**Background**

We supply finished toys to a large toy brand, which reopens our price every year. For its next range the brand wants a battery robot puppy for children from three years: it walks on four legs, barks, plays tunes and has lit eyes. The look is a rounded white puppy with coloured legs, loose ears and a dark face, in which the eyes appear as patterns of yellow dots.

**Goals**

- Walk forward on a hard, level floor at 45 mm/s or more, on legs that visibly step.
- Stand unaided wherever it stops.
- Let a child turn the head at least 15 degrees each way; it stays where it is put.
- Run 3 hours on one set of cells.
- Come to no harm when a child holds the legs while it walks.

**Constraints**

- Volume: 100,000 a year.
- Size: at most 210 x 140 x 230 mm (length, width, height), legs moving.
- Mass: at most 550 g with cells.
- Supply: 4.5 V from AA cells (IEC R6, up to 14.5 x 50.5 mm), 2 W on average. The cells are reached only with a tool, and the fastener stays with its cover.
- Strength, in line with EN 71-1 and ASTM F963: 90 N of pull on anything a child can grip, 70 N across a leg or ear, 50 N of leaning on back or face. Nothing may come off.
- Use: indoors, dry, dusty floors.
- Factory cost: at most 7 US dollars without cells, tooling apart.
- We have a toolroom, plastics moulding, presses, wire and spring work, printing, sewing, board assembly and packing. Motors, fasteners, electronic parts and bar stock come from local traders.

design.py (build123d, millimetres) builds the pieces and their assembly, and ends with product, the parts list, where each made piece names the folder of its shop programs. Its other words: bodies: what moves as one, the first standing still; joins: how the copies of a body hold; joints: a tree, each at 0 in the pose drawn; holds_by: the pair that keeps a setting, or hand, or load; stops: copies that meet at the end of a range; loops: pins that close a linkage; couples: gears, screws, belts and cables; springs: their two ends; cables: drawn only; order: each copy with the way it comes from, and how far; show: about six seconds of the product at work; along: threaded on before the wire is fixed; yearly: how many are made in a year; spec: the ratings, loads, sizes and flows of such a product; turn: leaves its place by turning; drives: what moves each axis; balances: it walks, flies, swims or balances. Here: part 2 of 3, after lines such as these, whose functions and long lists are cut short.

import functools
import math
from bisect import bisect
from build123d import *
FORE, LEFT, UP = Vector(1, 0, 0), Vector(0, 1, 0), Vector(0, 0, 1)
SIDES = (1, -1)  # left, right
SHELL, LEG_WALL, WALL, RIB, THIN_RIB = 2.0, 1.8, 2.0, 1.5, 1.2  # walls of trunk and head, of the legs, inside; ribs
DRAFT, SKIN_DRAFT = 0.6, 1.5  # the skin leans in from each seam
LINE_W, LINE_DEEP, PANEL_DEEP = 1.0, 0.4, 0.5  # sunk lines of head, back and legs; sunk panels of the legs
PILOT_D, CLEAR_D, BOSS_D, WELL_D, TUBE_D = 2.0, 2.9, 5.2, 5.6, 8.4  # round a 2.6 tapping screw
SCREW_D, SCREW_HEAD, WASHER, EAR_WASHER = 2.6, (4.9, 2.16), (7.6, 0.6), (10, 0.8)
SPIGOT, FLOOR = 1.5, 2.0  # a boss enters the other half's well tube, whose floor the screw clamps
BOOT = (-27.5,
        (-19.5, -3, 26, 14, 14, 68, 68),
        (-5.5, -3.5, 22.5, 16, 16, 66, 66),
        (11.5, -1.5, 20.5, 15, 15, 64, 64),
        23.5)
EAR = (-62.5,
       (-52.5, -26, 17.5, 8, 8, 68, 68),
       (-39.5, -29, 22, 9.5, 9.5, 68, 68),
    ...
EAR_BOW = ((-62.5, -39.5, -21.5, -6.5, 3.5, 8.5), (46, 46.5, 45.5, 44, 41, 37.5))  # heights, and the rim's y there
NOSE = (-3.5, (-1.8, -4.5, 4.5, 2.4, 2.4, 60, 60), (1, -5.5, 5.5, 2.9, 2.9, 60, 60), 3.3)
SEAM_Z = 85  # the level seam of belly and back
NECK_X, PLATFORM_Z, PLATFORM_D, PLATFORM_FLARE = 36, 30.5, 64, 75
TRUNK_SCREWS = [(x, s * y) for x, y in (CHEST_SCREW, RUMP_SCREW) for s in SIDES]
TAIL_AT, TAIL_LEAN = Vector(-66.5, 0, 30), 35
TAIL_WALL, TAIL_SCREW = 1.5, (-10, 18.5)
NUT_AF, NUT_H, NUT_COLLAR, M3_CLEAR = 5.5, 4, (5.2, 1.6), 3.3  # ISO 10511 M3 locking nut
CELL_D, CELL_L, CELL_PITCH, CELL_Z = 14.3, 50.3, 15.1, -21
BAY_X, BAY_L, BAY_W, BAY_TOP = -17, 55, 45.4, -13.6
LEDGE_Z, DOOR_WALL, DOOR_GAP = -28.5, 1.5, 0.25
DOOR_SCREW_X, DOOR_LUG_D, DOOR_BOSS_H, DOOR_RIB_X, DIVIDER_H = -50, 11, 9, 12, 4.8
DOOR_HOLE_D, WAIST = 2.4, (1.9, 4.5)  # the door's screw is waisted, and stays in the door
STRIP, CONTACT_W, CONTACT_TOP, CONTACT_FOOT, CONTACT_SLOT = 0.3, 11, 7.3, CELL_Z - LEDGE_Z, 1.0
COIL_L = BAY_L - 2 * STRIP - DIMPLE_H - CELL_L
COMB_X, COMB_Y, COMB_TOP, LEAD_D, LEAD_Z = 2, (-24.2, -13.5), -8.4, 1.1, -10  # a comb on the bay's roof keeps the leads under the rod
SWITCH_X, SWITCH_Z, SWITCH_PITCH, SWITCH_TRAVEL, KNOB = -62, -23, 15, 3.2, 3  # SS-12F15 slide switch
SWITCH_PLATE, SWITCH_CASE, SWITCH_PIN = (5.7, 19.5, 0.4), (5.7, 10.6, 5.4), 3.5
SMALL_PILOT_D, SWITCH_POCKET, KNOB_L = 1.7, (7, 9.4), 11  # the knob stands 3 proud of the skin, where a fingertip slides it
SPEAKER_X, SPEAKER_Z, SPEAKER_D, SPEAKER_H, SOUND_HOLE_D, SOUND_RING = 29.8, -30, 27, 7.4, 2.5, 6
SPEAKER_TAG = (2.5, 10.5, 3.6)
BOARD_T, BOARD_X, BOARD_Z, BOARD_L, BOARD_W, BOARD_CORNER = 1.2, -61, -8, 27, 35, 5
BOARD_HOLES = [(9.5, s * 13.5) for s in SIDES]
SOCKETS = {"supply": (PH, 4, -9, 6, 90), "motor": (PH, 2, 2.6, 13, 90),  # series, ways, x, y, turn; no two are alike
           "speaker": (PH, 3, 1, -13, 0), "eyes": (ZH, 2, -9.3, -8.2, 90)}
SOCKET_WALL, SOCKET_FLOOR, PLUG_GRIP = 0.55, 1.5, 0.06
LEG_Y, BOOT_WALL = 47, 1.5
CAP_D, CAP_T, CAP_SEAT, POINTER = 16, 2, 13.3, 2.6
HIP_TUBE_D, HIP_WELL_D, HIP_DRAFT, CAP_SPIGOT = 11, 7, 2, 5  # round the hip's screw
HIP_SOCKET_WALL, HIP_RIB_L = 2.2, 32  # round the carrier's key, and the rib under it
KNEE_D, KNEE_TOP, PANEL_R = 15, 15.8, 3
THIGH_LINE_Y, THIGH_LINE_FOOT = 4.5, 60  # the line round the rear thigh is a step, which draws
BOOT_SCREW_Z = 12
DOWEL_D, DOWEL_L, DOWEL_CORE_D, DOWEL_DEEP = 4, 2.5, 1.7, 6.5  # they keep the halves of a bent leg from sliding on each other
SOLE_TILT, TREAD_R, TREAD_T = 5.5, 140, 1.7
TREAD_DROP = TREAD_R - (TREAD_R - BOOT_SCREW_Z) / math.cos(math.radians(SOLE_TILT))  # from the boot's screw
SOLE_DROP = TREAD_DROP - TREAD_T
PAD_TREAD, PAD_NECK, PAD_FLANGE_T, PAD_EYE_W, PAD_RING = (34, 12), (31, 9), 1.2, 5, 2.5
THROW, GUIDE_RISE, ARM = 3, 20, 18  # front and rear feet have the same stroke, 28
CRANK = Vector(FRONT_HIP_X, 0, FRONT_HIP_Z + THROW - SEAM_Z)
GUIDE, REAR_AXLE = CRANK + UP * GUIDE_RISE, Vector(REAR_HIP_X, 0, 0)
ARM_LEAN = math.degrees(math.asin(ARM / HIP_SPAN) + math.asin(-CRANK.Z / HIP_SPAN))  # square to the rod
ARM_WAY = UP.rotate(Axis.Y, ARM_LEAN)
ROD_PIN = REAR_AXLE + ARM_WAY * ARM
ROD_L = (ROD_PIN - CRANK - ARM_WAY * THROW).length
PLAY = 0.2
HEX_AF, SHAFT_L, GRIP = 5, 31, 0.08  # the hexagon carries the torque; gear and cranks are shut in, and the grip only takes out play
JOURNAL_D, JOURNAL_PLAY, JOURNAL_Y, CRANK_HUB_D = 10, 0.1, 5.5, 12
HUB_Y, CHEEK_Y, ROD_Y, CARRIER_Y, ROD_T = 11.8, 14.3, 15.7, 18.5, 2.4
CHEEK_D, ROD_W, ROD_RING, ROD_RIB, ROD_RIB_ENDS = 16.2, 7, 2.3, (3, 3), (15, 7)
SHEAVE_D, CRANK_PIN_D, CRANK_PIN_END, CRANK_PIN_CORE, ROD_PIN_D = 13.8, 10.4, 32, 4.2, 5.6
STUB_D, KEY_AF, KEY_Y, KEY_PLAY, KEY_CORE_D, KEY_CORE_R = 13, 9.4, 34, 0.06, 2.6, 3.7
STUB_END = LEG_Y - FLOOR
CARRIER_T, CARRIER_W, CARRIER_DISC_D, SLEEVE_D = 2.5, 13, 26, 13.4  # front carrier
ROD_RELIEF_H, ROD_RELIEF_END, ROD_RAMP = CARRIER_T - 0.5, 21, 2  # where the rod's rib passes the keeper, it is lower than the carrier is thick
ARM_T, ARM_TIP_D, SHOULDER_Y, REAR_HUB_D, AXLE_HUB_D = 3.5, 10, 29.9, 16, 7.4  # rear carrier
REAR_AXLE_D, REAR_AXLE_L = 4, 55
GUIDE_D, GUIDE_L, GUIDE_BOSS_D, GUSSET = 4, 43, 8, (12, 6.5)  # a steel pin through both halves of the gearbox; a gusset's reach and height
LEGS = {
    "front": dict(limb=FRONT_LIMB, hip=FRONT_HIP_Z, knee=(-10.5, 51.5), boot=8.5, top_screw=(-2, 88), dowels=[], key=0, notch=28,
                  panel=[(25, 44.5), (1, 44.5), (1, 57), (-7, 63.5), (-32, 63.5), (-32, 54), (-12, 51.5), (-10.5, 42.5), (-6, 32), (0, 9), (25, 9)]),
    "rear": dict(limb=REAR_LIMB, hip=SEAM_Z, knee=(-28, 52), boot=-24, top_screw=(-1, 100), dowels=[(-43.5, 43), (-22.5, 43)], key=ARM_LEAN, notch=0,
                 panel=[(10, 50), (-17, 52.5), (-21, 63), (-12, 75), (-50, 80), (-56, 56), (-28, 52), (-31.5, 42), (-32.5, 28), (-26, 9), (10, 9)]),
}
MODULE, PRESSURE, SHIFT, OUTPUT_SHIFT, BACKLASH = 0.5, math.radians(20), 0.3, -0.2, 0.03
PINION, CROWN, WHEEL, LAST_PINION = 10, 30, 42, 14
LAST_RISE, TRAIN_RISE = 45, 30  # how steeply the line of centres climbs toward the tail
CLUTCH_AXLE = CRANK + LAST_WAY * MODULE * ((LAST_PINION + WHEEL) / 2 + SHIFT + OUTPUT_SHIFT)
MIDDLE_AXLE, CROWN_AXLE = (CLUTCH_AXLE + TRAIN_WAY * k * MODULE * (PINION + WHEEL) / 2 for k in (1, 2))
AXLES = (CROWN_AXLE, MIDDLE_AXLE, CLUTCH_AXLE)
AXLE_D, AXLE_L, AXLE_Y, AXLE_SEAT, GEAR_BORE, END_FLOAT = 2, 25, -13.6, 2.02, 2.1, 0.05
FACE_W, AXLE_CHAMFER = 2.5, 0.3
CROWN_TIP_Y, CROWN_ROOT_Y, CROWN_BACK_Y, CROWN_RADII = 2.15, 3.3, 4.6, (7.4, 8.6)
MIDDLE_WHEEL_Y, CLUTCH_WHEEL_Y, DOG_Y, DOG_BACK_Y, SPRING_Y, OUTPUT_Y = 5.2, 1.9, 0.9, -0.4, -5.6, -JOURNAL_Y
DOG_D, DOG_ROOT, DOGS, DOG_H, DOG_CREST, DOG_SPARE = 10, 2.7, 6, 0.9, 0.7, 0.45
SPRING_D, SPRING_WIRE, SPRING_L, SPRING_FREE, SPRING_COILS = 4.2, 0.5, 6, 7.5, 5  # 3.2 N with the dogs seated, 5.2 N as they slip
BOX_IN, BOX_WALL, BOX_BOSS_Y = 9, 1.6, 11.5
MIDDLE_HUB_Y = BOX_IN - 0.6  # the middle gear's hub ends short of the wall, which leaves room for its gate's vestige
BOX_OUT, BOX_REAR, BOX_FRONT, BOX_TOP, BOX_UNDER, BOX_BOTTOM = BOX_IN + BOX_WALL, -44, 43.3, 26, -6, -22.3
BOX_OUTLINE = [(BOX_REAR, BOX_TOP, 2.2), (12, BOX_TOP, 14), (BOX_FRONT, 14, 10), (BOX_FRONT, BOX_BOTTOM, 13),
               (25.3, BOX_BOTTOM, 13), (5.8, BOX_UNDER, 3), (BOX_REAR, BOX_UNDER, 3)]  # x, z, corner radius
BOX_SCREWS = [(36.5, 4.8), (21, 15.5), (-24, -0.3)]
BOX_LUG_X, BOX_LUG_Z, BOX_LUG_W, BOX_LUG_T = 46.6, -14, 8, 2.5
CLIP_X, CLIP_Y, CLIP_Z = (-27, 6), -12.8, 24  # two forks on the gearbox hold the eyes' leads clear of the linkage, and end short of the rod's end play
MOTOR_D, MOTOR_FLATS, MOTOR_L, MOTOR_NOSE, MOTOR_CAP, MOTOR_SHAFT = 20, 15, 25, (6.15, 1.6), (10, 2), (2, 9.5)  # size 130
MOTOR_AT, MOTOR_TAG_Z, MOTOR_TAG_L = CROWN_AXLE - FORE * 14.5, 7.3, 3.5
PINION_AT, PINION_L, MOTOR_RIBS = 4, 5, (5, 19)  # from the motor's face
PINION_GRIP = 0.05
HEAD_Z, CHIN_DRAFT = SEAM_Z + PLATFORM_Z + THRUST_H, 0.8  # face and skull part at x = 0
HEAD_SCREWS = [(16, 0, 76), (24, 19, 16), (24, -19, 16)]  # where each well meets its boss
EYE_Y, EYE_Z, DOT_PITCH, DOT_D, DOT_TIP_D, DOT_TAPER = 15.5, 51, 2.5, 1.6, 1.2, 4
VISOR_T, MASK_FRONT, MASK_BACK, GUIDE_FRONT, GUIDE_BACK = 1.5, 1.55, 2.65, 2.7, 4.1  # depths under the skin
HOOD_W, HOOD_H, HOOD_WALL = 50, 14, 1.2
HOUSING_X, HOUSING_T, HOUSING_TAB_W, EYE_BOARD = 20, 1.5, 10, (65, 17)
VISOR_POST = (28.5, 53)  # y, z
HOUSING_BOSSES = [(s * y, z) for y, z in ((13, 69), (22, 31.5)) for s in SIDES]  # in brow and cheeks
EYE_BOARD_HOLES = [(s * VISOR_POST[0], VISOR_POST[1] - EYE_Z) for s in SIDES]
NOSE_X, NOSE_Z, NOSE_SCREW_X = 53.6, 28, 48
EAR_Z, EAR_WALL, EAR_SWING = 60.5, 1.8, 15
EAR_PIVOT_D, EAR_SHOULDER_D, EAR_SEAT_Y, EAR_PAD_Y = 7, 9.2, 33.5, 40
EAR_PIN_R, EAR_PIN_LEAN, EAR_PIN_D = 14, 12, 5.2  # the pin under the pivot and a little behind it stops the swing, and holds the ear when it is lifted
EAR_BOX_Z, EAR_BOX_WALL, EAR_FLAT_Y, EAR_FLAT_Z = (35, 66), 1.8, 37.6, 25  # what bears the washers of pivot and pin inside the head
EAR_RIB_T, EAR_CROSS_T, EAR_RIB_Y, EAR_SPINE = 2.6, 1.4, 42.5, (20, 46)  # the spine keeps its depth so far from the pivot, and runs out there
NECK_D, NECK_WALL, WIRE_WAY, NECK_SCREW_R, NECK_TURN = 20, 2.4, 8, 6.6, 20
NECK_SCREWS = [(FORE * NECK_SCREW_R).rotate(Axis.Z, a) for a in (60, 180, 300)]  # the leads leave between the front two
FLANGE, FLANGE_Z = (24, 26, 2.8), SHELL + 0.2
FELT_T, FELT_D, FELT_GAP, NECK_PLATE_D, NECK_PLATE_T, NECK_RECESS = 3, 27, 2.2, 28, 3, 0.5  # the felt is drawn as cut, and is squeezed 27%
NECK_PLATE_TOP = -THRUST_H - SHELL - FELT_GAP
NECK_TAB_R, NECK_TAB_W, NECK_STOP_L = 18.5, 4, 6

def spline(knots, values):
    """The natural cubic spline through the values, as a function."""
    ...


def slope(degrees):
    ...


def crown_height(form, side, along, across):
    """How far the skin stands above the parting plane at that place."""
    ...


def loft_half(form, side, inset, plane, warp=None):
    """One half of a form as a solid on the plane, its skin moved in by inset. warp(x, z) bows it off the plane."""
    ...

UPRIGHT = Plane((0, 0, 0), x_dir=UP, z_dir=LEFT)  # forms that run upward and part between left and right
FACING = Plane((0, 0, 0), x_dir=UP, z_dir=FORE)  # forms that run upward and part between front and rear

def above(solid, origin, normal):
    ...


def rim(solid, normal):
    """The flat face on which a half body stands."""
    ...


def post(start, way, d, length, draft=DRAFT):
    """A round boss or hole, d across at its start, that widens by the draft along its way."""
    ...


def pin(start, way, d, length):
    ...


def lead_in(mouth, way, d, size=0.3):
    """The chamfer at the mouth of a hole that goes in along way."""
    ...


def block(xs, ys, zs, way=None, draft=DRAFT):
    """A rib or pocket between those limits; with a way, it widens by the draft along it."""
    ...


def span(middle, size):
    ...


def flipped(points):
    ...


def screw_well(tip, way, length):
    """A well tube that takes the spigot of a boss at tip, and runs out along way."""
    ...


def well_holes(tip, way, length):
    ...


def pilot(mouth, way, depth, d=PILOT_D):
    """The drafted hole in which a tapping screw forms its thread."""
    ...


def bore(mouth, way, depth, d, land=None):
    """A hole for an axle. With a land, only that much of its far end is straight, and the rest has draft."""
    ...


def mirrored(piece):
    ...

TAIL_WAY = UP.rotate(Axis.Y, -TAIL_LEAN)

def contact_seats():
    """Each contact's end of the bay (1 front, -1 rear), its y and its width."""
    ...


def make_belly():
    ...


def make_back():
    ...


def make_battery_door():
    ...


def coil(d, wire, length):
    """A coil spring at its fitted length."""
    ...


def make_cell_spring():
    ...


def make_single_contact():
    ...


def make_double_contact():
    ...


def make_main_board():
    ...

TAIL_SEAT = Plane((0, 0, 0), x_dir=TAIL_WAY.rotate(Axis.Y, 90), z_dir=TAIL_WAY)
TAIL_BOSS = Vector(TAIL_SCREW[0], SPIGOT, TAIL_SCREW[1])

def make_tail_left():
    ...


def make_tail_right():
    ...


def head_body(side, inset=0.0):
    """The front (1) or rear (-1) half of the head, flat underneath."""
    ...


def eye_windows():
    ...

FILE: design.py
def make_eye_housing():
    """A black plate with a hood for each eye, which holds the light guide against the mask."""
    front, chamber = HOUSING_X + HOUSING_T, (HOOD_W - 3 * HOOD_WALL) / 2
    with BuildPart() as housing:
        add(block((46, front), span(0, HOOD_W), span(EYE_Z, HOOD_H), -FORE))
        add(head_body(1, GUIDE_BACK + 0.1), mode=Mode.INTERSECT)
        add([block((front, 47), span(s * (chamber + HOOD_WALL + 0.4) / 2, chamber - 0.4), span(EYE_Z, HOOD_H - 2 * HOOD_WALL - 0.4), FORE) for s in SIDES], mode=Mode.SUBTRACT)
        with BuildSketch(Plane.YZ.offset(HOUSING_X)):
            with Locations((0, EYE_Z)):
                RectangleRounded(*EYE_BOARD, 2)
            for y, z in HOUSING_BOSSES:
                with Locations((y, (z + EYE_Z) / 2)):
                    RectangleRounded(HOUSING_TAB_W, abs(z - EYE_Z) + 7, 3.5)
            with Locations(*HOUSING_BOSSES, *((s * VISOR_POST[0], VISOR_POST[1]) for s in SIDES)):
                Circle(CLEAR_D / 2, mode=Mode.SUBTRACT)
        extrude(amount=HOUSING_T)
        add(eye_windows(), mode=Mode.SUBTRACT)
    return housing.part


def make_eye_board():
    with BuildPart() as board:
        with BuildSketch():
            Rectangle(*EYE_BOARD)
            with Locations(*EYE_BOARD_HOLES):
                Circle(CLEAR_D / 2, mode=Mode.SUBTRACT)
        extrude(amount=BOARD_T)
    return board.part


def make_nose():
    stem = NOSE_X - NOSE_SCREW_X
    with BuildPart() as nose:
        add(loft_half(NOSE, 1, 0, FACING))
        add(post((-stem, 0, 0), FORE, BOSS_D - 0.1, stem))
        add(pilot((-stem, 0, 0), FORE, stem + 1.2), mode=Mode.SUBTRACT)
    return nose.part


def ear_rim(z):
    return spline(*EAR_BOW)(z)


def ear_body(inset=0.0):
    """The left ear as a solid about its pivot; its room reaches past the rim."""
    past = bool(inset)
    return loft_half(EAR, 1, inset, UPRIGHT, lambda along, high: ear_rim(along) + high * (1 + past / 8) - past)


EAR_PIN = (-UP * EAR_PIN_R).rotate(Axis.Y, EAR_PIN_LEAN)


@functools.cache
def make_ear_left():
    end, pin_end, shoulder, lean = LEFT * (EAR_SEAT_Y - PLAY), EAR_PIN + LEFT * (EAR_FLAT_Y - PLAY), LEFT * (EAR_PAD_Y + PLAY), Rot(0, EAR_PIN_LEAN, 0)
    spine = block(span(0, EAR_RIB_T), (EAR_RIB_Y, 57), (-2, -EAR_SPINE[1] - 4), LEFT)
    spine = above(spine, (0, EAR_RIB_Y, -EAR_SPINE[0]), (0, EAR_SPINE[1] - EAR_SPINE[0], 11))
    cross = block(span(0, 44), (EAR_RIB_Y, 57), span(-EAR_PIN_R, EAR_CROSS_T), LEFT)
    for s in SIDES:
        cross = above(cross, (s * 5, EAR_RIB_Y, 0), (-s * 0.35, 1, 0))
    with BuildPart() as ear:
        add(ear_body())
        add(ear_body(EAR_WALL), mode=Mode.SUBTRACT)
        with BuildPart():  # the pivot's shoulder, the pin and the cross of ribs that braces them, up to the shell
            add([post(shoulder, LEFT, EAR_SHOULDER_D, 12), post(pin_end, LEFT, EAR_PIN_D, 18), lean * spine, lean * cross])
            inboard = [block((-14, 13), (30, 44.3), (-24, 5)), block((-16, 13), (30, 46.5), (-32, -9))]
            add(block((-30, 25), (30, 60), (-55, 9)) - ear_body(EAR_WALL / 2) - inboard, mode=Mode.SUBTRACT)
        add(post(end, LEFT, EAR_PIVOT_D, (shoulder - end).length))
        add([pilot(end, LEFT, 13), pilot(pin_end, LEFT, 12)], mode=Mode.SUBTRACT)
    return ear.part


def make_ear_right():
    return mirrored(make_ear_left())


def make_neck_collar():
    foot = NECK_PLATE_TOP - NECK_RECESS
    long = FLANGE_Z - foot
    with BuildPart() as collar:
        add(post((0, 0, foot), UP, NECK_D - 0.1, long))
        add(post((0, 0, FLANGE_Z), -UP, NECK_D - 2 * NECK_WALL - 0.2, long + 1), mode=Mode.SUBTRACT)
        add([post(at + UP * foot, UP, BOSS_D, long) for at in NECK_SCREWS])
        with BuildSketch(Plane.XY.offset(FLANGE_Z)):
            RectangleRounded(*FLANGE[:2], 7.5)
            Circle(WIRE_WAY / 2 - 0.1, mode=Mode.SUBTRACT)
        extrude(amount=FLANGE[2])
        add([pilot(at + UP * foot, UP, long + 0.6) for at in NECK_SCREWS], mode=Mode.SUBTRACT)
    return collar.part


def make_neck_plate():
    with BuildPart() as plate:
        with BuildSketch():
            Circle(NECK_PLATE_D / 2)
            Rectangle(NECK_TAB_W, NECK_TAB_R, align=(Align.CENTER, Align.MIN))
            Circle(WIRE_WAY / 2, mode=Mode.SUBTRACT)
            with Locations(*NECK_SCREWS):
                Circle(CLEAR_D / 2, mode=Mode.SUBTRACT)
        extrude(amount=-NECK_PLATE_T)
        add(post((0, 0, -NECK_RECESS), UP, NECK_D, NECK_RECESS, 20), mode=Mode.SUBTRACT)
    return plate.part


def make_felt_washer():
    with BuildPart() as washer:
        with BuildSketch():
            Circle(FELT_D / 2)
            Circle(NECK_D / 2 + PLAY, mode=Mode.SUBTRACT)
        extrude(amount=FELT_T)
    return washer.part


# ======== Legs; the left ones are drawn, with y from the plane in which their halves part

def sole_at(leg):
    """The frame of a sole: about the boot's screw, with the heel raised."""
    return Pos(LEGS[leg]["boot"], 0, BOOT_SCREW_Z) * Rot(0, SOLE_TILT, 0)


def boot_body(leg, side, inset):
    boot = loft_half(BOOT, -side, inset, Plane((LEGS[leg]["boot"], 0, 0), x_dir=FORE, z_dir=-LEFT))
    return above(boot, (sole_at(leg) * Pos(0, 0, inset - SOLE_DROP)).position, UP.rotate(Axis.X, side * CHIN_DRAFT).rotate(Axis.Y, SOLE_TILT))


def leg_screws(leg):
    """The tip of each boss of the outer half."""
    sizes = LEGS[leg]
    return [Vector(x, -SPIGOT, z) for x, z in ((sizes["boot"], BOOT_SCREW_Z), sizes["top_screw"])]


def leg_dowels(leg):
    return [Vector(x, 0, z) for x, z in LEGS[leg]["dowels"]]


def hip_screw_way(leg):
    return pin((0, -FLOOR - 0.1, LEGS[leg]["hip"]), LEFT, CLEAR_D, 2 * FLOOR + 0.2)


def pad_notch(leg):
    return sole_at(leg) * block(*(span(0, size + PLAY) for size in PAD_NECK), (-SOLE_DROP - 1, BOOT_WALL + 0.5 - SOLE_DROP))


def leg_shell(leg, side, standing, raised=()):
    """The outer (1) or inner (-1) half of a leg: thigh, sunk shin and boot, hollow but for the bosses that stand in it."""
    limb = LEGS[leg]["limb"]
    with BuildPart() as shell:
        add(loft_half(limb, side, 0, UPRIGHT))
        for deep in (PANEL_DEEP + LINE_DEEP, PANEL_DEEP):  # the line round the shin's panel, then the panel
            with BuildPart(mode=Mode.SUBTRACT):
                with BuildSketch(Plane.XZ) as panel:
                    Polygon(*LEGS[leg]["panel"], align=None)
                    fillet(panel.vertices(), PANEL_R)
                    offset(amount=-LINE_W, mode=Mode.REPLACE if deep == PANEL_DEEP else Mode.SUBTRACT)
                extrude(amount=20, both=True)
                add(loft_half(limb, side, deep, UPRIGHT), mode=Mode.SUBTRACT)
        add([boot_body(leg, side, 0), *raised])
        with BuildPart(mode=Mode.SUBTRACT):
            add(loft_half(limb, side, LEG_WALL, UPRIGHT))
            add(boot_body(leg, side, BOOT_WALL))
            add(standing, mode=Mode.SUBTRACT)
        add(pad_notch(leg), mode=Mode.SUBTRACT)
    return shell.part


@functools.cache
def outer_leg(leg):
    sizes = LEGS[leg]
    hip, knee = Vector(0, 0, sizes["hip"]), Vector(sizes["knee"][0], KNEE_TOP, sizes["knee"][1])
    depths = (crown_height(BOOT, 1, 0, BOOT_SCREW_Z), crown_height(sizes["limb"], 1, *sizes["top_screw"][::-1]))
    disc = post(knee, -LEFT, KNEE_D, 9, 2)
    with BuildPart() as outer:
        add(leg_shell(leg, 1, [post(hip, LEFT, HIP_TUBE_D, 16, HIP_DRAFT), post(hip + LEFT * (CAP_SEAT - RIB), LEFT, CAP_D + 3, 4, 20),
                               *(post(tip, LEFT, BOSS_D, 19) for tip in leg_screws(leg) + leg_dowels(leg))],
                      [disc.fillet(0.6, disc.edges().group_by(Axis.Y)[-1])]))
        add([post(tip, LEFT, BOSS_D, SPIGOT) for tip in leg_screws(leg)])
        for at in leg_dowels(leg):
            add(post(at, -LEFT, DOWEL_D - PLAY, DOWEL_L, -DRAFT))
            add(post(at + LEFT * DOWEL_DEEP, -LEFT, DOWEL_CORE_D, DOWEL_DEEP + DOWEL_L), mode=Mode.SUBTRACT)
        add([post(knee - LEFT * WALL, -LEFT, KNEE_D - 2 * WALL, 8, 2), hip_screw_way(leg), post(hip + LEFT * FLOOR, LEFT, HIP_WELL_D, CAP_SEAT, HIP_DRAFT),
             *(pilot(tip, LEFT, SPIGOT + depth - WALL) for tip, depth in zip(leg_screws(leg), depths))], mode=Mode.SUBTRACT)
        if leg == "rear":
            with BuildPart(mode=Mode.SUBTRACT):  # the line round the thigh
                add(block((-40, 30), (THIGH_LINE_Y, 20), (THIGH_LINE_FOOT, 115)))
                extrude(rim(above(loft_half(sizes["limb"], 1, PANEL_DEEP, UPRIGHT), LEFT * THIGH_LINE_Y, LEFT), LEFT), amount=20, dir=LEFT, mode=Mode.SUBTRACT)
        with BuildSketch(Plane(hip + LEFT * CAP_SEAT, x_dir=FORE, z_dir=LEFT)):  # the cap's seat, and the pointer beside it
            Circle(CAP_D / 2 + 0.25)
            with PolarLocations(CAP_D / 2 - 0.3, 1, sizes["notch"]):
                RegularPolygon(POINTER, 3)
        extrude(amount=3, mode=Mode.SUBTRACT)
    return outer.part


def key(grow):
    """The section of a carrier's stub, with its two flats."""
    with BuildSketch() as section:
        Circle(STUB_D / 2 + grow)
        Rectangle(KEY_AF + 2 * grow, 2 * STUB_D, mode=Mode.INTERSECT)
    return section.sketch


@functools.cache
def inner_leg(leg):
    """Ribs spread the moment of the carrier's key into the thigh."""
    hip, deep, top = Vector(0, 0, LEGS[leg]["hip"]), 12, leg_screws(leg)[1]
    joint = Plane(hip, x_dir=FORE.rotate(Axis.Y, LEGS[leg]["key"]), z_dir=-LEFT)
    socket = Solid.extrude_taper((joint.offset(15) * key(HIP_SOCKET_WALL + 15 * slope(DRAFT))).face(), LEFT * 15, DRAFT)
    down = above(block(span(0, RIB), (-0.5, -16), (0, -HIP_RIB_L), -LEFT), (0, -0.5, -STUB_D), (0, -2, 1))
    ribs = [Pos(hip) * Rot(0, LEGS[leg]["key"], 0) * down, block(span(top.X / 2, RIB), (-0.5, -16), (hip.Z, top.Z), -LEFT)]
    with BuildPart() as inner:
        add(leg_shell(leg, -1, [socket, *ribs, *(screw_well(tip, -LEFT, 18) for tip in leg_screws(leg)),
                                *(post(at, -LEFT, DOWEL_D + 2 * THIN_RIB, 14) for at in leg_dowels(leg))]))
        add([hip_screw_way(leg), *(hole for tip in leg_screws(leg) for hole in well_holes(tip, -LEFT, 15)),
             *(post(at, -LEFT, DOWEL_D, DOWEL_DEEP - 1, -DRAFT) for at in leg_dowels(leg))], mode=Mode.SUBTRACT)
        extrude(joint.offset(FLOOR + deep) * key(KEY_PLAY / 2 + (KEY_Y + deep - STUB_END) * slope(DRAFT)), amount=-deep, taper=DRAFT, mode=Mode.SUBTRACT)
    return inner.part


def make_front_left_outer():
    return outer_leg("front")


def make_front_left_inner():
    return inner_leg("front")


def make_front_right_outer():
    return mirrored(outer_leg("front"))


def make_front_right_inner():
    return mirrored(inner_leg("front"))


def make_rear_left_outer():
    return outer_leg("rear")


def make_rear_left_inner():
    return inner_leg("rear")


def make_rear_right_outer():
    return mirrored(outer_leg("rear"))


def make_rear_right_inner():
    return mirrored(inner_leg("rear"))


def make_hip_cap():
    """It is cemented over the hip's screw, on its seat and its spigot: 260 mm2, or 500 N at 2 MPa."""
    mouth = HIP_WELL_D + 2 * (CAP_SEAT - FLOOR) * slope(HIP_DRAFT) - 0.1
    with BuildPart() as cap:
        Cylinder(CAP_D / 2, CAP_T, align=(Align.CENTER, Align.CENTER, Align.MIN))
        fillet(cap.edges().group_by(Axis.Z)[-1], 0.6)
        add(post((0, 0, 0), -UP, mouth, CAP_SPIGOT, -HIP_DRAFT))
        chamfer(cap.edges().group_by(Axis.Z)[0], 0.3)
        add(post((0, 0, 0), -UP, mouth - 2 * THIN_RIB - 0.4, CAP_SPIGOT), mode=Mode.SUBTRACT)
    return cap.part


def make_sole_pad():
    """A rocker tread. The boot's floor lies in a groove along each side, and the boot's screw and its tube pass through the eye."""
    floor, eye = BOOT_WALL + 0.15 - SOLE_DROP, TUBE_D / 2 + 0.15
    with BuildPart() as pad:
        with BuildSketch(Plane.XY.offset(-SOLE_DROP)):
            RectangleRounded(*PAD_TREAD, 3)
        extrude(amount=-TREAD_T - 1)
        add(pin((0, -PAD_TREAD[1], TREAD_R - TREAD_DROP), LEFT, 2 * TREAD_R, 2 * PAD_TREAD[1]), mode=Mode.INTERSECT)
        add([block(*(span(0, size) for size in PAD_NECK), (-SOLE_DROP, floor)),
             block(span(0, PAD_NECK[0]), span(0, PAD_TREAD[1]), (floor, floor + PAD_FLANGE_T))])
        with BuildSketch(Plane.XZ):
            Circle(eye + PAD_RING)
            Rectangle(2 * eye + PAD_RING, -floor, align=(Align.CENTER, Align.MAX))
            Circle(eye, mode=Mode.SUBTRACT)
        extrude(amount=PAD_EYE_W / 2, both=True)
    return pad.part


# ======== Linkage; z is the distance from the dog's middle plane, along the piece's axis

def stub(start, bore_to):
    """The cored key of a carrier, which the leg is screwed to."""
    with BuildPart() as hub:
        extrude(Plane.XY.offset(start) * key((KEY_Y - start) * slope(DRAFT)), amount=STUB_END - start, taper=DRAFT)
        chamfer(hub.faces().sort_by(Axis.Z)[-1].edges(), 0.4)
        add([post((0, s * KEY_CORE_R, bore_to + WALL), UP, KEY_CORE_D, STUB_END - bore_to) for s in SIDES], mode=Mode.SUBTRACT)
    return hub.part


def hip_pilot(bore_to):
    return pilot((0, 0, STUB_END), -UP, STUB_END - bore_to + 1)


def crank_pin_bore():
    return bore((0, 0, CARRIER_Y), UP, CRANK_PIN_END + 0.3 - CARRIER_Y, CRANK_PIN_D + PLAY - 2 * (CRANK_PIN_END - CARRIER_Y) * slope(DRAFT), land=0)


def rear_axle_bore():
    return bore((0, 0, HUB_Y), UP, REAR_AXLE_L / 2 + 0.3 - HUB_Y, REAR_AXLE_D + PLAY, land=5)


def lever_outline(root_d, tip_d, length):
    """A round root, and a round tip that far along y, with straight flanks between them."""
    lean = math.degrees(math.asin((root_d - tip_d) / 2 / length))
    side = [tuple((FORE * d / 2).rotate(Axis.Z, lean) + LEFT * y)[:2] for d, y in ((root_d, 0), (tip_d, length))]
    with BuildSketch() as outline:
        Circle(root_d / 2)
        with Locations((0, length)):
            Circle(tip_d / 2)
        Polygon(*side, *flipped(side[::-1]), align=None)
    return outline.sketch


def make_front_carrier():
    """Its sleeve turns on the crank pin, its disc runs behind the belly's keeper, and its blind slot slides on the guide pin and shuts it in."""
    stroke, floor = 2 * THROW + 0.6, GUIDE_L / 2 + 0.3
    with BuildPart() as carrier:
        extrude(Plane.XY.offset(CARRIER_Y) * lever_outline(CARRIER_DISC_D, CARRIER_W, GUIDE_RISE + 2), amount=CARRIER_T, dir=UP)
        for grow, top, mode in ((2 * WALL, floor + RIB, Mode.ADD), (0, floor, Mode.SUBTRACT)):
            with BuildSketch(Plane.XY.offset(CARRIER_Y)):
                with Locations((0, GUIDE_RISE)):
                    SlotCenterToCenter(stroke, GUIDE_D + PLAY + grow, rotation=90)
            extrude(amount=top - CARRIER_Y, taper=DRAFT, mode=mode)
        add([post((0, 0, CARRIER_Y + CARRIER_T), UP, SLEEVE_D, KEY_Y - CARRIER_Y - CARRIER_T, -DRAFT), stub(KEY_Y, CRANK_PIN_END + 0.3)])
        add([crank_pin_bore(), hip_pilot(CRANK_PIN_END)], mode=Mode.SUBTRACT)
    return carrier.part


def make_rear_carrier():
    """It rocks on the rear axle and in the flank, behind which its shoulder keeps it; the rod drives the pin on its arm."""
    tip, top = Vector(0, ARM, ROD_Y - PLAY), CARRIER_Y + ARM_T
    with BuildPart() as carrier:
        extrude(Plane.XY.offset(CARRIER_Y) * lever_outline(REAR_HUB_D + 1, ARM_TIP_D, ARM), amount=ARM_T, taper=DRAFT)
        add([post((0, 0, SHOULDER_Y), -UP, REAR_HUB_D - 0.2, SHOULDER_Y - CARRIER_Y), post((0, 0, HUB_Y), UP, AXLE_HUB_D, CARRIER_Y - HUB_Y),
             stub(SHOULDER_Y, REAR_AXLE_L / 2 + 0.3)])
        add([pin(tip, UP, ROD_PIN_D, CARRIER_Y - tip.Z), pin((0, ARM, ROD_Y + ROD_T + PLAY), UP, ROD_PIN_D + 2, 1),
             pin((0, ARM, top), UP, BOSS_D + 0.8, RIB), block(span(0, 3), (REAR_HUB_D / 2 - 1, ARM), (top, top + RIB))])
        with BuildPart(mode=Mode.SUBTRACT):  # the hub is cored between a cross of webs
            add(post((0, 0, SHOULDER_Y - WALL), -UP, REAR_HUB_D - 2 * WALL, SHOULDER_Y - WALL - CARRIER_Y))
            add([post((0, 0, CARRIER_Y), UP, AXLE_HUB_D + 0.3, 10),
                 *(Rot(0, 0, turn) * block(span(0, REAR_HUB_D), span(0, RIB), (CARRIER_Y, SHOULDER_Y), UP) for turn in (0, 90))], mode=Mode.SUBTRACT)
        add([rear_axle_bore(), pilot(tip, UP, 9), hip_pilot(REAR_AXLE_L / 2)], mode=Mode.SUBTRACT)
    return carrier.part


def hex_bore(start, end, draft=0.0):
    """A hexagon that grips the crankshaft at its start."""
    corners = [(HEX_AF - GRIP + 2 * abs(z - start) * slope(draft)) / math.sqrt(3) for z in (start, end)]
    return Solid.make_loft([Wire.make_polygon([(FORE * r).rotate(Axis.Z, 60 * k) + UP * z for k in range(6)]) for r, z in zip(corners, (start, end))], ruled=True)


@functools.cache
def make_crank_left():
    """The journal runs in the gearbox; the pin carries the front leg; the sheave, square to the rod when the leg hangs straight, drives the rod."""
    sheave, root, land = (LEFT * THROW).rotate(Axis.Z, ARM_LEAN), CARRIER_Y - PLAY, SHAFT_L / 2 - 7
    with BuildPart() as crank:
        add([post((0, 0, HUB_Y), -UP, JOURNAL_D, HUB_Y - JOURNAL_Y, -DRAFT), post((0, 0, HUB_Y), UP, CRANK_HUB_D, CHEEK_Y - HUB_Y, 1)])
        add(pin(sheave + UP * CHEEK_Y, UP, CHEEK_D, ROD_Y - PLAY - CHEEK_Y))
        add(post(sheave + UP * root, -UP, SHEAVE_D - 0.05, root - CHEEK_Y))
        add(post((0, THROW, root), UP, CRANK_PIN_D, CRANK_PIN_END - root, -DRAFT))
        fillet(crank.edges().filter_by_position(Axis.Z, root - 0.01, root + 0.01).sort_by(SortBy.LENGTH)[0], 0.4)
        chamfer([*crank.edges().group_by(Axis.Z)[0], *crank.edges().group_by(Axis.Z)[-1]], 0.4)
        add([hex_bore(land, SHAFT_L / 2), hex_bore(land, JOURNAL_Y, DRAFT), lead_in((0, 0, JOURNAL_Y), UP, HEX_AF + 0.5),
             post((0, THROW, root - 0.3), UP, CRANK_PIN_CORE, CRANK_PIN_END - root + 1)], mode=Mode.SUBTRACT)
    return crank.part


def make_crank_right():
    with BuildPart() as crank:
        add(make_crank_left())
        mirror(about=Plane.YZ, mode=Mode.REPLACE)
    return crank.part


def make_side_rod():
    """The rib on its outer face keeps it from buckling when a rear foot is forced. Its front end is relieved to pass the belly's keeper."""
    low, top = ROD_T / 2 + ROD_RELIEF_H, ROD_T / 2 + ROD_RIB[1]
    with BuildPart() as rod:
        with BuildSketch() as outline:
            Rectangle(ROD_L, ROD_W, align=(Align.MIN, Align.CENTER))
            Circle(SHEAVE_D / 2 + ROD_RING)
            with Locations((ROD_L, 0)):
                Circle(ROD_PIN_D / 2 + ROD_RING)
            fillet([v for v in outline.vertices() if abs(abs(v.Y) - ROD_W / 2) < 0.01], 4)
            Circle((SHEAVE_D + PLAY) / 2, mode=Mode.SUBTRACT)
            with Locations((ROD_L, 0)):
                Circle((ROD_PIN_D + PLAY) / 2, mode=Mode.SUBTRACT)
        extrude(amount=ROD_T / 2, both=True)
        add(block((ROD_RIB_ENDS[0], ROD_L - ROD_RIB_ENDS[1]), span(0, ROD_RIB[0]), (top, 0), -UP))
        with BuildSketch(Plane.XZ):
            Polygon((0, low), (ROD_RELIEF_END, low), (ROD_RELIEF_END + ROD_RAMP, top), (0, top), align=None)
        extrude(amount=ROD_W / 2, both=True, mode=Mode.SUBTRACT)
    return rod.part


def wire_pin(d, length):
    with BuildPart() as wire:
        Cylinder(d / 2, length, align=(Align.CENTER, Align.CENTER, Align.MIN))
        chamfer(wire.edges().filter_by(GeomType.CIRCLE), AXLE_CHAMFER)
    return wire.part


def make_gear_axle():
    return wire_pin(AXLE_D, AXLE_L)


def make_rear_axle():
    return wire_pin(REAR_AXLE_D, REAR_AXLE_L)


def make_guide_pin():
    return wire_pin(GUIDE_D, GUIDE_L)


def make_crankshaft():
    with BuildPart() as shaft:
        with BuildSketch():
            RegularPolygon(HEX_AF / 2, 6, major_radius=False)
        extrude(amount=SHAFT_L / 2, both=True)
    return shaft.part


# ======== Gears; z is the distance from the dog's middle plane

def tooth_angle(count, shift, r):
    """Half the angle that an involute tooth takes up at the radius r."""
    pitch = MODULE * count / 2
    roll = math.acos(min(pitch * math.cos(PRESSURE) / r, 1))
    return (math.pi / 2 + 2 * shift * math.tan(PRESSURE)) / count - BACKLASH / 2 / pitch + math.tan(PRESSURE) - PRESSURE - math.tan(roll) + roll


def teeth(count, at, wheel_shift=-SHIFT):
    """The outline of a spur gear at that height. Pinions are shifted out and wheels in."""
    shift, pitch = SHIFT if count < WHEEL else wheel_shift, MODULE * count / 2
    root, tip = pitch - MODULE * (1.25 - shift), pitch + MODULE * (1 + shift)
    start, edges = max(root, pitch * math.cos(PRESSURE)), []

    def spot(k, flank, r):
        angle = 2 * math.pi * k / count + flank * tooth_angle(count, shift, r)
        return Vector(r * math.cos(angle), r * math.sin(angle), at)

    for k in range(count):
        edges += [Edge.make_three_point_arc(*(spot(k, flank, r) for r in (start, 0.6 * start + 0.4 * tip, tip))) for flank in SIDES]
        edges += [Edge.make_line(spot(k, -1, tip), spot(k, 1, tip)), Edge.make_line(spot(k, 1, root), spot(k + 1, -1, root))]
        edges += [Edge.make_line(spot(k, flank, root), spot(k, flank, start)) for flank in SIDES if start > root]
    return Face(Wire(edges))


def gear_bore(start, end):
    return bore((0, 0, start), UP, end - start, GEAR_BORE)


def make_motor_pinion():
    with BuildPart() as pinion:
        extrude(teeth(PINION, 0), amount=PINION_L, dir=UP)
        add(bore((0, 0, 0), UP, PINION_L, MOTOR_SHAFT[0] - PINION_GRIP), mode=Mode.SUBTRACT)
    return pinion.part


def crown_section(r):
    """A crown tooth at the radius r: the rack that the pinion rolls on there."""
    rolling = r * PINION / CROWN
    lean = math.tan(math.acos(MODULE * PINION / 2 * math.cos(PRESSURE) / rolling))
    half = rolling * (math.pi / PINION - tooth_angle(PINION, SHIFT, rolling)) - 2 * BACKLASH
    corners = ((-1, CROWN_TIP_Y), (1, CROWN_TIP_Y), (1, CROWN_ROOT_Y), (-1, CROWN_ROOT_Y))
    return Wire.make_polygon([(r, s * (half + lean * (z - rolling)), z) for s, z in corners])


def make_crown_gear():
    with BuildPart() as gear:
        add(pin((0, 0, CROWN_ROOT_Y), UP, 2 * CROWN_RADII[1] + 0.3, CROWN_BACK_Y - CROWN_ROOT_Y))
        with PolarLocations(0, CROWN):
            add(Solid.make_loft([crown_section(r) for r in CROWN_RADII], ruled=True))
        extrude(teeth(PINION, CROWN_BACK_Y), amount=BOX_IN - END_FLOAT - CROWN_BACK_Y, dir=UP)
        add(gear_bore(CROWN_ROOT_Y, BOX_IN), mode=Mode.SUBTRACT)
    return gear.part


def make_middle_gear():
    with BuildPart() as gear:
        extrude(teeth(WHEEL, MIDDLE_WHEEL_Y), amount=FACE_W, dir=UP)
        extrude(teeth(PINION, DOG_Y), amount=MIDDLE_WHEEL_Y - DOG_Y, dir=UP)
        add(pin((0, 0, MIDDLE_HUB_Y), -UP, 5, 2))
        add(gear_bore(DOG_Y, BOX_IN), mode=Mode.SUBTRACT)
    return gear.part


def dogs(grow, outer):
    """The radial ridges of the slip clutch, with flanks at 45 degrees."""
    top, foot = DOG_CREST / 2 + grow, DOG_CREST / 2 + grow + DOG_H
    section = Face(Wire.make_polygon([(DOG_ROOT - grow, y, DOG_Y + z) for y, z in ((-foot, 0), (foot, 0), (top, DOG_H + grow), (-top, DOG_H + grow))]))
    return [Solid.extrude(section, FORE * (outer - DOG_ROOT + grow)).rotate(Axis.Z, 360 / DOGS * k) for k in range(DOGS)]


def make_clutch_wheel():
    with BuildPart() as wheel:
        extrude(teeth(WHEEL, CLUTCH_WHEEL_Y), amount=FACE_W, dir=UP)
        add([pin((0, 0, DOG_Y), UP, DOG_D, 2), post((0, 0, BOX_IN - END_FLOAT), -UP, 3.9, 5)])
        add([*dogs(0.04, DOG_D / 2 + 0.2), gear_bore(DOG_Y, BOX_IN)], mode=Mode.SUBTRACT)
    return wheel.part


def make_clutch_pinion():
    with BuildPart() as pinion:
        extrude(teeth(LAST_PINION, SPRING_Y), amount=DOG_BACK_Y - SPRING_Y, dir=UP)
        add([pin((0, 0, DOG_BACK_Y), UP, DOG_D, DOG_Y - DOG_BACK_Y), *dogs(0, DOG_D / 2 - 0.3)])
        add(gear_bore(SPRING_Y, DOG_Y), mode=Mode.SUBTRACT)
    return pinion.part


def make_output_gear():
    """It lies against the right crank's journal; its hub ends short of the clutch wheel."""
    end = CLUTCH_WHEEL_Y - 0.7
    with BuildPart() as gear:
        extrude(teeth(WHEEL, OUTPUT_Y, OUTPUT_SHIFT), amount=FACE_W + 0.5, dir=UP)
        add(post((0, 0, end), -UP, HEX_AF + 4, end - OUTPUT_Y))
        add([hex_bore(OUTPUT_Y, end), lead_in((0, 0, end), -UP, HEX_AF + 0.5)], mode=Mode.SUBTRACT)
    return gear.part


def make_clutch_spring():
    return coil(SPRING_D, SPRING_WIRE, SPRING_L)

# ======== Gearbox, in the trunk's coordinates

def box_outline(inset):
    with BuildSketch(Plane.XZ) as outline:
        Polygon(*((x, z) for x, z, _ in reversed(BOX_OUTLINE)), align=None)
        for x, z, radius in BOX_OUTLINE:
            fillet(outline.vertices().sort_by_distance((x, z, 0))[0], radius)
        if inset:
            offset(amount=-inset)
    return outline.sketch


def lug_hole():
    return pin((BOX_LUG_X, 0, BOX_LUG_Z - 1), UP, CLEAR_D, BOX_LUG_T + 2)


def motor_notch():
    """The seat of the motor's end cap in the rear wall, with room for its two tags."""
    rear = (BOX_REAR - 1, BOX_REAR + BOX_WALL + 0.5)
    return pin((rear[0], 0, MOTOR_AT.Z), FORE, MOTOR_CAP[0] + PLAY, rear[1] - rear[0]) + block(rear, span(0, 2.6), span(MOTOR_AT.Z, 2 * MOTOR_TAG_Z + 2))


def guide_bore(side):
    """The guide pin bears at the outer end of its boss, next to the carrier."""
    return bore(GUIDE + LEFT * side * (BOX_IN - WALL), LEFT * side, CARRIER_Y - PLAY - BOX_IN + WALL, GUIDE_D + 0.05, land=3)


def box_openings(side):
    """What passes through a half's side wall."""
    way = LEFT * side
    holes = [pin(CRANK + way * (BOX_IN - 0.1), way, JOURNAL_D + JOURNAL_PLAY, 3), bore(REAR_AXLE + way * BOX_BOSS_Y, -way, 4.6, REAR_AXLE_D + 0.1, land=1.5)]
    return holes + [pin((x, -BOX_IN + 0.1, z), way, CLEAR_D, BOX_WALL + 0.2) for x, z in BOX_SCREWS if side < 0]


def box_half(side):
    way, inner, outer = LEFT * side, side * BOX_IN, side * BOX_OUT
    axle_end = AXLE_Y + AXLE_L + 0.3 if side > 0 else 0.3 - AXLE_Y
    with BuildPart() as half:
        for inset, deep, mode in ((0, BOX_OUT, Mode.ADD), (BOX_WALL, BOX_IN, Mode.SUBTRACT)):
            outline = box_outline(inset).face()
            extrude(outline if outline.normal_at().dot(way) > 0 else -outline, amount=deep, taper=1, mode=mode)
        add([post(at + way * BOX_BOSS_Y, -way, d, 2, 5) for at, d in ((CRANK, JOURNAL_D + 3.5), (REAR_AXLE, REAR_AXLE_D + 4))])
        add([post(at + way * (axle_end + 1.2), -way, 5, axle_end + 0.2 - BOX_IN) for at in AXLES])
        add([post(GUIDE + way * (CARRIER_Y - PLAY), -way, GUIDE_BOSS_D, CARRIER_Y - BOX_OUT), post(GUIDE + way * (BOX_IN - WALL), way, GUIDE_BOSS_D - 1, WALL + 0.5),
             post(REAR_AXLE + way * (BOX_BOSS_Y - 4.5), way, REAR_AXLE_D + 2.6, 2.5),
             block((MOTOR_AT.X + 0.1, MOTOR_AT.X + 1.3), (0, inner + side * 0.5), (BOX_UNDER + 1, BOX_TOP - 1), way),
             *(block(span(MOTOR_AT.X - x, THIN_RIB), (side * (MOTOR_FLATS + PLAY) / 2, inner + side * 0.5), span(MOTOR_AT.Z, 12)) for x in MOTOR_RIBS),
             block((BOX_FRONT - 1, BOX_LUG_X + 3.6), (0, side * BOX_LUG_W / 2), (BOX_LUG_Z, BOX_LUG_Z + BOX_LUG_T))])
        gusset = block(span(GUIDE.X, 2 * GUSSET[0]), (outer + side * GUSSET[1], outer - side * 0.5), span(GUIDE.Z, THIN_RIB), -way)
        for k in SIDES:
            gusset = above(gusset, GUIDE + FORE * k * GUSSET[0] + way * (BOX_OUT + 1), -FORE * k * (GUSSET[1] - 1) - way * (GUSSET[0] - GUIDE_BOSS_D / 2))
        add(gusset)
        if side > 0:
            add([post((x, -BOX_IN, z), LEFT, BOSS_D, 2 * BOX_IN + 0.5) for x, z in BOX_SCREWS])
            add([pilot((x, -BOX_IN, z), LEFT, 2 * BOX_IN) for x, z in BOX_SCREWS], mode=Mode.SUBTRACT)
            mouths = [inner] * 3
        else:
            add([post((x, inner + 1.2, z), way, BOSS_D + 2.4, 1.7) - post((x, inner, z), LEFT, BOSS_D + PLAY, 1.3, 8) for x, z in BOX_SCREWS])
            mouths = [CROWN_ROOT_Y - PLAY, DOG_Y - PLAY, SPRING_Y - SPRING_L]
            add([post(at + LEFT * y, way, 4.4, y - inner + 0.5) for at, y in zip(AXLES[:2], mouths)])
            add([block(span(x, 3), (CLIP_Y - 2, outer + 0.5), span(CLIP_Z + k * (LEAD_D + THIN_RIB + 0.1) / 2, THIN_RIB), LEFT) for x in CLIP_X for k in SIDES])
            add(post(CLUTCH_AXLE + LEFT * (SPRING_Y - DOG_H - DOG_SPARE), way, 7.2, 2.8))  # the clutch pinion lifts as far as this
            add(post(CLUTCH_AXLE + LEFT * (mouths[2] - THIN_RIB), LEFT, 7.2, 3))
            add(post(CLUTCH_AXLE + LEFT * mouths[2], LEFT, SPRING_D + 0.4, 5, 1), mode=Mode.SUBTRACT)
        add([bore(at + LEFT * y, way, axle_end - side * y, AXLE_SEAT, land=2) for at, y in zip(AXLES, mouths)], mode=Mode.SUBTRACT)
        add([*box_openings(side), motor_notch(), pin(MOTOR_AT - FORE, FORE, MOTOR_NOSE[0] + 0.1, 3),
             guide_bore(side), lug_hole()], mode=Mode.SUBTRACT)
    return half.part


def make_gearbox_left():
    return box_half(1)


def make_gearbox_right():
    return box_half(-1)


# ======== Bought parts

def screw(d, length, head_d, head_h, washer_d=0, washer_t=0, point=True):
    """A pan-head screw with a cross recess, pointing down from the face that bears."""
    r, tip = d / 2, 0.8 * d if point else 0.3
    collar = [(washer_d / 2, 0), (washer_d / 2, washer_t), (head_d / 2, washer_t)] if washer_d else [(head_d / 2, 0)]
    with BuildPart() as body:
        with BuildSketch(Plane.XZ):
            Polygon((0, -length), (0.1 * d if point else r - tip, -length), (r, tip - length), (r, 0), *collar,
                    (head_d / 2, 0.58 * head_h), (0.34 * head_d, head_h), (0, head_h), align=None)
        revolve(axis=Axis.Z)
        with BuildSketch(Plane.XY.offset(head_h)):
            Rectangle(d, 0.22 * d)
            Rectangle(0.22 * d, d)
        extrude(amount=-0.55 * head_h, mode=Mode.SUBTRACT)
    return body.part


def make_door_screw():
    with BuildPart() as body:
        add(screw(SCREW_D, 10, *SCREW_HEAD))
        add(pin((0, 0, 0), -UP, SCREW_D + 1, WAIST[1]) - pin((0, 0, 0), -UP, *WAIST), mode=Mode.SUBTRACT)
    return body.part


def make_nut():
    with BuildPart() as nut:
        with BuildSketch():
            RegularPolygon(NUT_AF / 2, 6, major_radius=False, rotation=90)
        extrude(amount=NUT_H - NUT_COLLAR[1])
        add(pin((0, 0, NUT_H), -UP, *NUT_COLLAR))
        add(pin((0, 0, 0), UP, 3, NUT_H), mode=Mode.SUBTRACT)
    return nut.part


def make_cell():
    with BuildPart() as cell:
        Cylinder(CELL_D / 2, CELL_L - 1.2, align=(Align.CENTER, Align.CENTER, Align.MIN))
        chamfer(cell.edges().filter_by(GeomType.CIRCLE), 0.4)
        Cylinder(2.55, CELL_L, align=(Align.CENTER, Align.CENTER, Align.MIN))
    return cell.part


def make_motor():
    with BuildPart() as motor:
        with BuildSketch():
            Circle(MOTOR_D / 2)
            Rectangle(MOTOR_D + 1, MOTOR_FLATS, mode=Mode.INTERSECT)
        extrude(amount=-MOTOR_L)
        add([pin((0, 0, 0), UP, *MOTOR_NOSE), pin((0, 0, -MOTOR_L), -UP, *MOTOR_CAP)])
        add([block(span(s * MOTOR_TAG_Z, 0.4), span(0, 1.8), (-MOTOR_L, -MOTOR_L - MOTOR_TAG_L)) for s in SIDES])
        add([pin((0, 0, MOTOR_NOSE[1]), -UP, MOTOR_SHAFT[0] + 0.06, MOTOR_L + 2.8), pin((0, 0, -4), -UP, 13.4, 14)], mode=Mode.SUBTRACT)
    return motor.part


def make_motor_rotor():
    with BuildPart() as rotor:
        add([pin((0, 0, -MOTOR_L - 1), UP, MOTOR_SHAFT[0], MOTOR_L + 1 + MOTOR_SHAFT[1]), pin((0, 0, -4.2), -UP, 12.8, 13.6)])
    return rotor.part


def make_speaker():
    r = SPEAKER_D / 2
    with BuildPart() as speaker:
        with BuildSketch(Plane.XZ):
            Polygon((0, 1.6), (5, 2.2), (r - 1.5, 0.6), (r - 1.5, 0), (r, 0), (r, 2), (r - 2, 2), (7, 4), (7, SPEAKER_H), (0, SPEAKER_H), align=None)
        revolve(axis=Axis.Z)
        add([block(span(s * SPEAKER_TAG[0], 2.5), span(-SPEAKER_TAG[1], 2.5), (1.8, SPEAKER_TAG[2])) for s in SIDES])
    return speaker.part


def make_switch():
    with BuildPart() as case:
        for size in (SWITCH_PLATE, SWITCH_CASE):
            Box(*size, align=(Align.CENTER, Align.CENTER, Align.MIN))
        add([block(span(0, 1.4), span(y, 0.5), (SWITCH_CASE[2], SWITCH_CASE[2] + SWITCH_PIN)) for y in (-3, 0, 3)])
        add([block(span(0, KNOB + 0.1), span(0, KNOB + SWITCH_TRAVEL), (0, 1)), block(span(0, 4.1), span(0, 9), (0.4, 3)),
             *(pin((0, s * SWITCH_PITCH / 2, 0), UP, 2.3, 1) for s in SIDES)], mode=Mode.SUBTRACT)
    return case.part


def make_switch_knob():
    with BuildPart() as knob:
        add([block(span(0, KNOB), span(0, KNOB), (-KNOB_L, 1)), block(span(0, 4), span(0, 5), (0.45, 2.95))])
    return knob.part


def make_wire_sleeve():
    """It is slit, and opens round the leads."""
    with BuildPart() as sleeve:
        add([pin((0, 0, 0), UP, WIRE_WAY + 2, 1.2), pin((0, 0, 0), -UP, WIRE_WAY - 0.1, 4)])
        chamfer(sleeve.edges().group_by(Axis.Z)[0], 0.5)
        add([pin((0, 0, -4), UP, 2.4, 6), block((0, WIRE_WAY), span(0, 0.3), (-4, 2))], mode=Mode.SUBTRACT)
    return sleeve.part


def socket_plan(name, grow=0.0):
    series, ways = SOCKETS[name][:2]
    return span(0, (ways - 1) * series["pitch"] + series["ends"] + 2 * grow), span(0, series["wide"] + 2 * grow)


def socket(name):
    series = SOCKETS[name][0]
    with BuildPart() as housing:
        add(block(*socket_plan(name), (0, series["high"])))
        add([block(*socket_plan(name, -SOCKET_WALL), (SOCKET_FLOOR, series["high"])),
             block(span(0, 1.2), (0, series["wide"]), (SOCKET_FLOOR + 1, series["high"]))], mode=Mode.SUBTRACT)
    return housing.part


def plug(name):
    series = SOCKETS[name][0]
    collar = series["high"] + PLAY
    with BuildPart() as housing:
        add([block(*socket_plan(name, PLUG_GRIP / 2 - SOCKET_WALL), (SOCKET_FLOOR, collar)), block(*socket_plan(name, -0.05), (collar, series["top"])),
             block(span(0, 1), (0, series["wide"] / 2 - 0.15), (SOCKET_FLOOR + 1.2, collar))])
    return housing.part


# ======== Where everything stands

IN_TRUNK, IN_HEAD = Pos(0, 0, SEAM_Z), Pos(NECK_X, 0, HEAD_Z)
IN_TAIL, EAR_AT = IN_TRUNK * Pos(TAIL_AT), IN_HEAD * Pos(0, 0, EAR_Z)
HAND = {1: "left", -1: "right"}
FEET = [(leg, s) for leg in LEGS for s in SIDES]


def facing(at, way, x_dir=None):
    return Plane(at, x_dir=x_dir, z_dir=way).location


def outward(at, side, up=UP):
    """In the trunk: z points to that side, y along up."""
    return IN_TRUNK * facing(at, LEFT * side, up.cross(LEFT * side))


def crank_pin(side):
    """The cranks stand half a turn apart, so with the legs hanging straight the left front foot is at the top of its step."""
    return CRANK + UP * (side * THROW)  # that foot is 6 off the floor, as it must be to walk


def sheave(side):
    return CRANK + ARM_WAY * (side * THROW)


def leg_at(leg, side):
    hip = crank_pin(side) if leg == "front" else REAR_AXLE
    return Pos(hip.X, side * LEG_Y, hip.Z + SEAM_Z - LEGS[leg]["hip"])


def meshed(angle, count, toward, other):
    """The angle of a gear of `other` teeth that lies toward that direction from one of `count` teeth at `angle`."""
    return toward + 180 - (180 - (toward - angle) * count) / other


CLUTCH_ANGLE = meshed(0, WHEEL, 180 + LAST_RISE, LAST_PINION)
MIDDLE_ANGLE = meshed(CLUTCH_ANGLE, WHEEL, 180 + TRAIN_RISE, PINION)
CROWN_ANGLE = meshed(MIDDLE_ANGLE, WHEEL, 180 + TRAIN_RISE, PINION)
PINION_ANGLE = ((CROWN_ANGLE - 180) * CROWN + 180) / PINION


def gear_at(axle, angle=0, y=0):
    return IN_TRUNK * facing(axle + LEFT * y, LEFT, FORE.rotate(Axis.Y, angle))


def socket_at(name):
    x, y, turn = SOCKETS[name][2:]
    return IN_TRUNK * Pos(BOARD_X + x, y, BOARD_Z + BOARD_T) * Rot(0, 0, turn)


SCREWS = {  # 2.6 x 8, by what they hold
    "trunk": [IN_TRUNK * facing((x, y, -SPIGOT - FLOOR), -UP) for x, y in TRUNK_SCREWS],
    "board": [IN_TRUNK * Pos(BOARD_X + x, y, BOARD_Z + BOARD_T) for x, y in BOARD_HOLES],
    "gearbox": [outward((x, -BOX_OUT, z), -1) for x, z in BOX_SCREWS],
    "lug": [IN_TRUNK * Pos(BOX_LUG_X, 0, BOX_LUG_Z + BOX_LUG_T)],
    "tail": [IN_TAIL * facing(TAIL_BOSS + LEFT * FLOOR, LEFT)],
    "head": [IN_HEAD * facing(Vector(at) - FORE * FLOOR, -FORE) for at in HEAD_SCREWS],
    "housing": [IN_HEAD * facing((HOUSING_X, y, z), -FORE) for y, z in HOUSING_BOSSES],
    "neck": [IN_HEAD * facing(at + UP * (NECK_PLATE_TOP - NECK_PLATE_T), -UP) for at in NECK_SCREWS],
    **{(leg, s): [leg_at(leg, s) * facing((tip.X, s * (tip.Y - FLOOR), tip.Z), -LEFT * s) for tip in leg_screws(leg)] for leg, s in FEET},
}
LONG_SCREWS = {  # 2.6 x 10
    **{(leg, s): [leg_at(leg, s) * facing((0, s * FLOOR, LEGS[leg]["hip"]), LEFT * s)] for leg, s in FEET},
    "visor": [IN_HEAD * facing((HOUSING_X - BOARD_T, s * VISOR_POST[0], VISOR_POST[1]), -FORE) for s in SIDES],
}
WASHER_SCREWS = {  # 2.6 x 6
    **{("rod", s): [outward(ROD_PIN + LEFT * s * (ROD_Y - PLAY), -s)] for s in SIDES},
    "nose": [IN_HEAD * facing((NOSE_SCREW_X, 0, NOSE_Z), -FORE)],
}
EAR_SCREWS = {s: [EAR_AT * facing(at + LEFT * s * (y - PLAY), -LEFT * s) for at, y in ((Vector(), EAR_SEAT_Y), (EAR_PIN, EAR_FLAT_Y))] for s in SIDES}  # 2.6 x 10
SWITCH_AT = IN_TRUNK * Pos(SWITCH_X, 0, SWITCH_Z)
CONTACTS = [IN_TRUNK * facing((BAY_X + end * BAY_L / 2, y, CELL_Z), -FORE * end, UP) for end, y, _ in contact_seats()]
COILS = [IN_TRUNK * facing((BAY_X - way * (BAY_L / 2 - STRIP), k * CELL_PITCH, CELL_Z), FORE * way) for k, way in ((1, -1), (0, 1), (-1, -1))]
CELLS = [at * Pos(0, 0, COIL_L) for at in COILS]

if __name__ == "__main__":
    short_screw, long_screw, washer_screw = screw(SCREW_D, 8, *SCREW_HEAD), screw(SCREW_D, 10, *SCREW_HEAD), screw(SCREW_D, 6, *SCREW_HEAD, *WASHER)
    small_screw, tail_screw, ear_screw = screw(2.2, 5, 4.2, 1.83), screw(3, 10, 5.6, 2.4, point=False), screw(SCREW_D, 10, *SCREW_HEAD, *EAR_WASHER)
    cap, pad, cell, axle = make_hip_cap(), make_sole_pad(), make_cell(), make_gear_axle()
    front_carrier, rear_carrier, rod = make_front_carrier(), make_rear_carrier(), make_side_rod()
    single, double, cell_spring = make_single_contact(), make_double_contact(), make_cell_spring()
    assembly = Compound(children=[
        IN_TRUNK * make_belly(),  # Belly-1
        IN_TRUNK * make_back(),  # Back-1
        IN_TRUNK * make_battery_door(),  # Battery door-1
        IN_TRUNK * facing((DOOR_SCREW_X, 0, LEDGE_Z - FLOOR), -UP) * make_door_screw(),  # Door screw-1
        *[at * single for at in CONTACTS[::2]],  # Single contact
        *[at * double for at in CONTACTS[1::2]],  # Double contact
        *[at * cell_spring for at in COILS],  # Cell spring
        *[at * cell for at in CELLS],  # Cell
        SWITCH_AT * make_switch(),  # Switch-1
        SWITCH_AT * Pos(0, SWITCH_TRAVEL / 2, 0) * make_switch_knob(),  # Switch knob-1
        IN_TRUNK * Pos(SPEAKER_X, 0, SPEAKER_Z) * make_speaker(),  # Speaker-1
        IN_TRUNK * Pos(BOARD_X, 0, BOARD_Z) * make_main_board(),  # Main board-1
        socket_at("supply") * socket("supply"),  # Supply socket-1
        socket_at("supply") * plug("supply"),  # Supply plug-1
        socket_at("motor") * socket("motor"),  # Motor socket-1
        socket_at("motor") * plug("motor"),  # Motor plug-1
        socket_at("speaker") * socket("speaker"),  # Speaker socket-1
        socket_at("speaker") * plug("speaker"),  # Speaker plug-1
        socket_at("eyes") * socket("eyes"),  # Eyes socket-1
        socket_at("eyes") * plug("eyes"),  # Eyes plug-1
        IN_TAIL * make_tail_left(),  # Tail left-1
        IN_TAIL * make_tail_right(),  # Tail right-1
        IN_TAIL * TAIL_SEAT.location * Pos(0, 0, TAIL_WALL + 0.04) * make_nut(),  # Tail nut-1
        IN_TAIL * facing(-TAIL_WAY * SHELL, -TAIL_WAY) * tail_screw,  # Tail screw-1
        IN_TRUNK * make_gearbox_left(),  # Gearbox left-1
        IN_TRUNK * make_gearbox_right(),  # Gearbox right-1
        IN_TRUNK * facing(MOTOR_AT, FORE, UP) * make_motor(),  # Motor-1
        IN_TRUNK * facing(MOTOR_AT, FORE, UP) * make_motor_rotor(),  # Motor rotor-1
        IN_TRUNK * facing(MOTOR_AT + FORE * PINION_AT, FORE, LEFT.rotate(Axis.X, PINION_ANGLE)) * make_motor_pinion(),  # Motor pinion-1
        *[gear_at(at, y=AXLE_Y) * axle for at in AXLES],  # Gear axle
        gear_at(CROWN_AXLE, CROWN_ANGLE) * make_crown_gear(),  # Crown gear-1
        gear_at(MIDDLE_AXLE, MIDDLE_ANGLE) * make_middle_gear(),  # Middle gear-1
        gear_at(CLUTCH_AXLE, CLUTCH_ANGLE) * make_clutch_wheel(),  # Clutch wheel-1
        gear_at(CLUTCH_AXLE, CLUTCH_ANGLE) * make_clutch_pinion(),  # Clutch pinion-1
        gear_at(CLUTCH_AXLE, y=SPRING_Y - SPRING_L) * make_clutch_spring(),  # Clutch spring-1
        gear_at(CRANK) * make_output_gear(),  # Output gear-1
        gear_at(CRANK) * make_crankshaft(),  # Crankshaft-1
        outward(CRANK, 1) * make_crank_left(),  # Crank left-1
        outward(CRANK, -1, -UP) * make_crank_right(),  # Crank right-1
        gear_at(REAR_AXLE, y=-REAR_AXLE_L / 2) * make_rear_axle(),  # Rear axle-1
        gear_at(GUIDE, y=-GUIDE_L / 2) * make_guide_pin(),  # Guide pin-1
        *[IN_TRUNK * facing(sheave(s) + LEFT * s * (ROD_Y + ROD_T / 2), LEFT * s, ROD_PIN - sheave(s)) * rod for s in SIDES],  # Side rod
        *[outward(crank_pin(s), s) * front_carrier for s in SIDES],  # Front carrier
        *[outward(REAR_AXLE, s, ARM_WAY) * rear_carrier for s in SIDES],  # Rear carrier
        leg_at("front", 1) * make_front_left_outer(),  # Front left outer-1
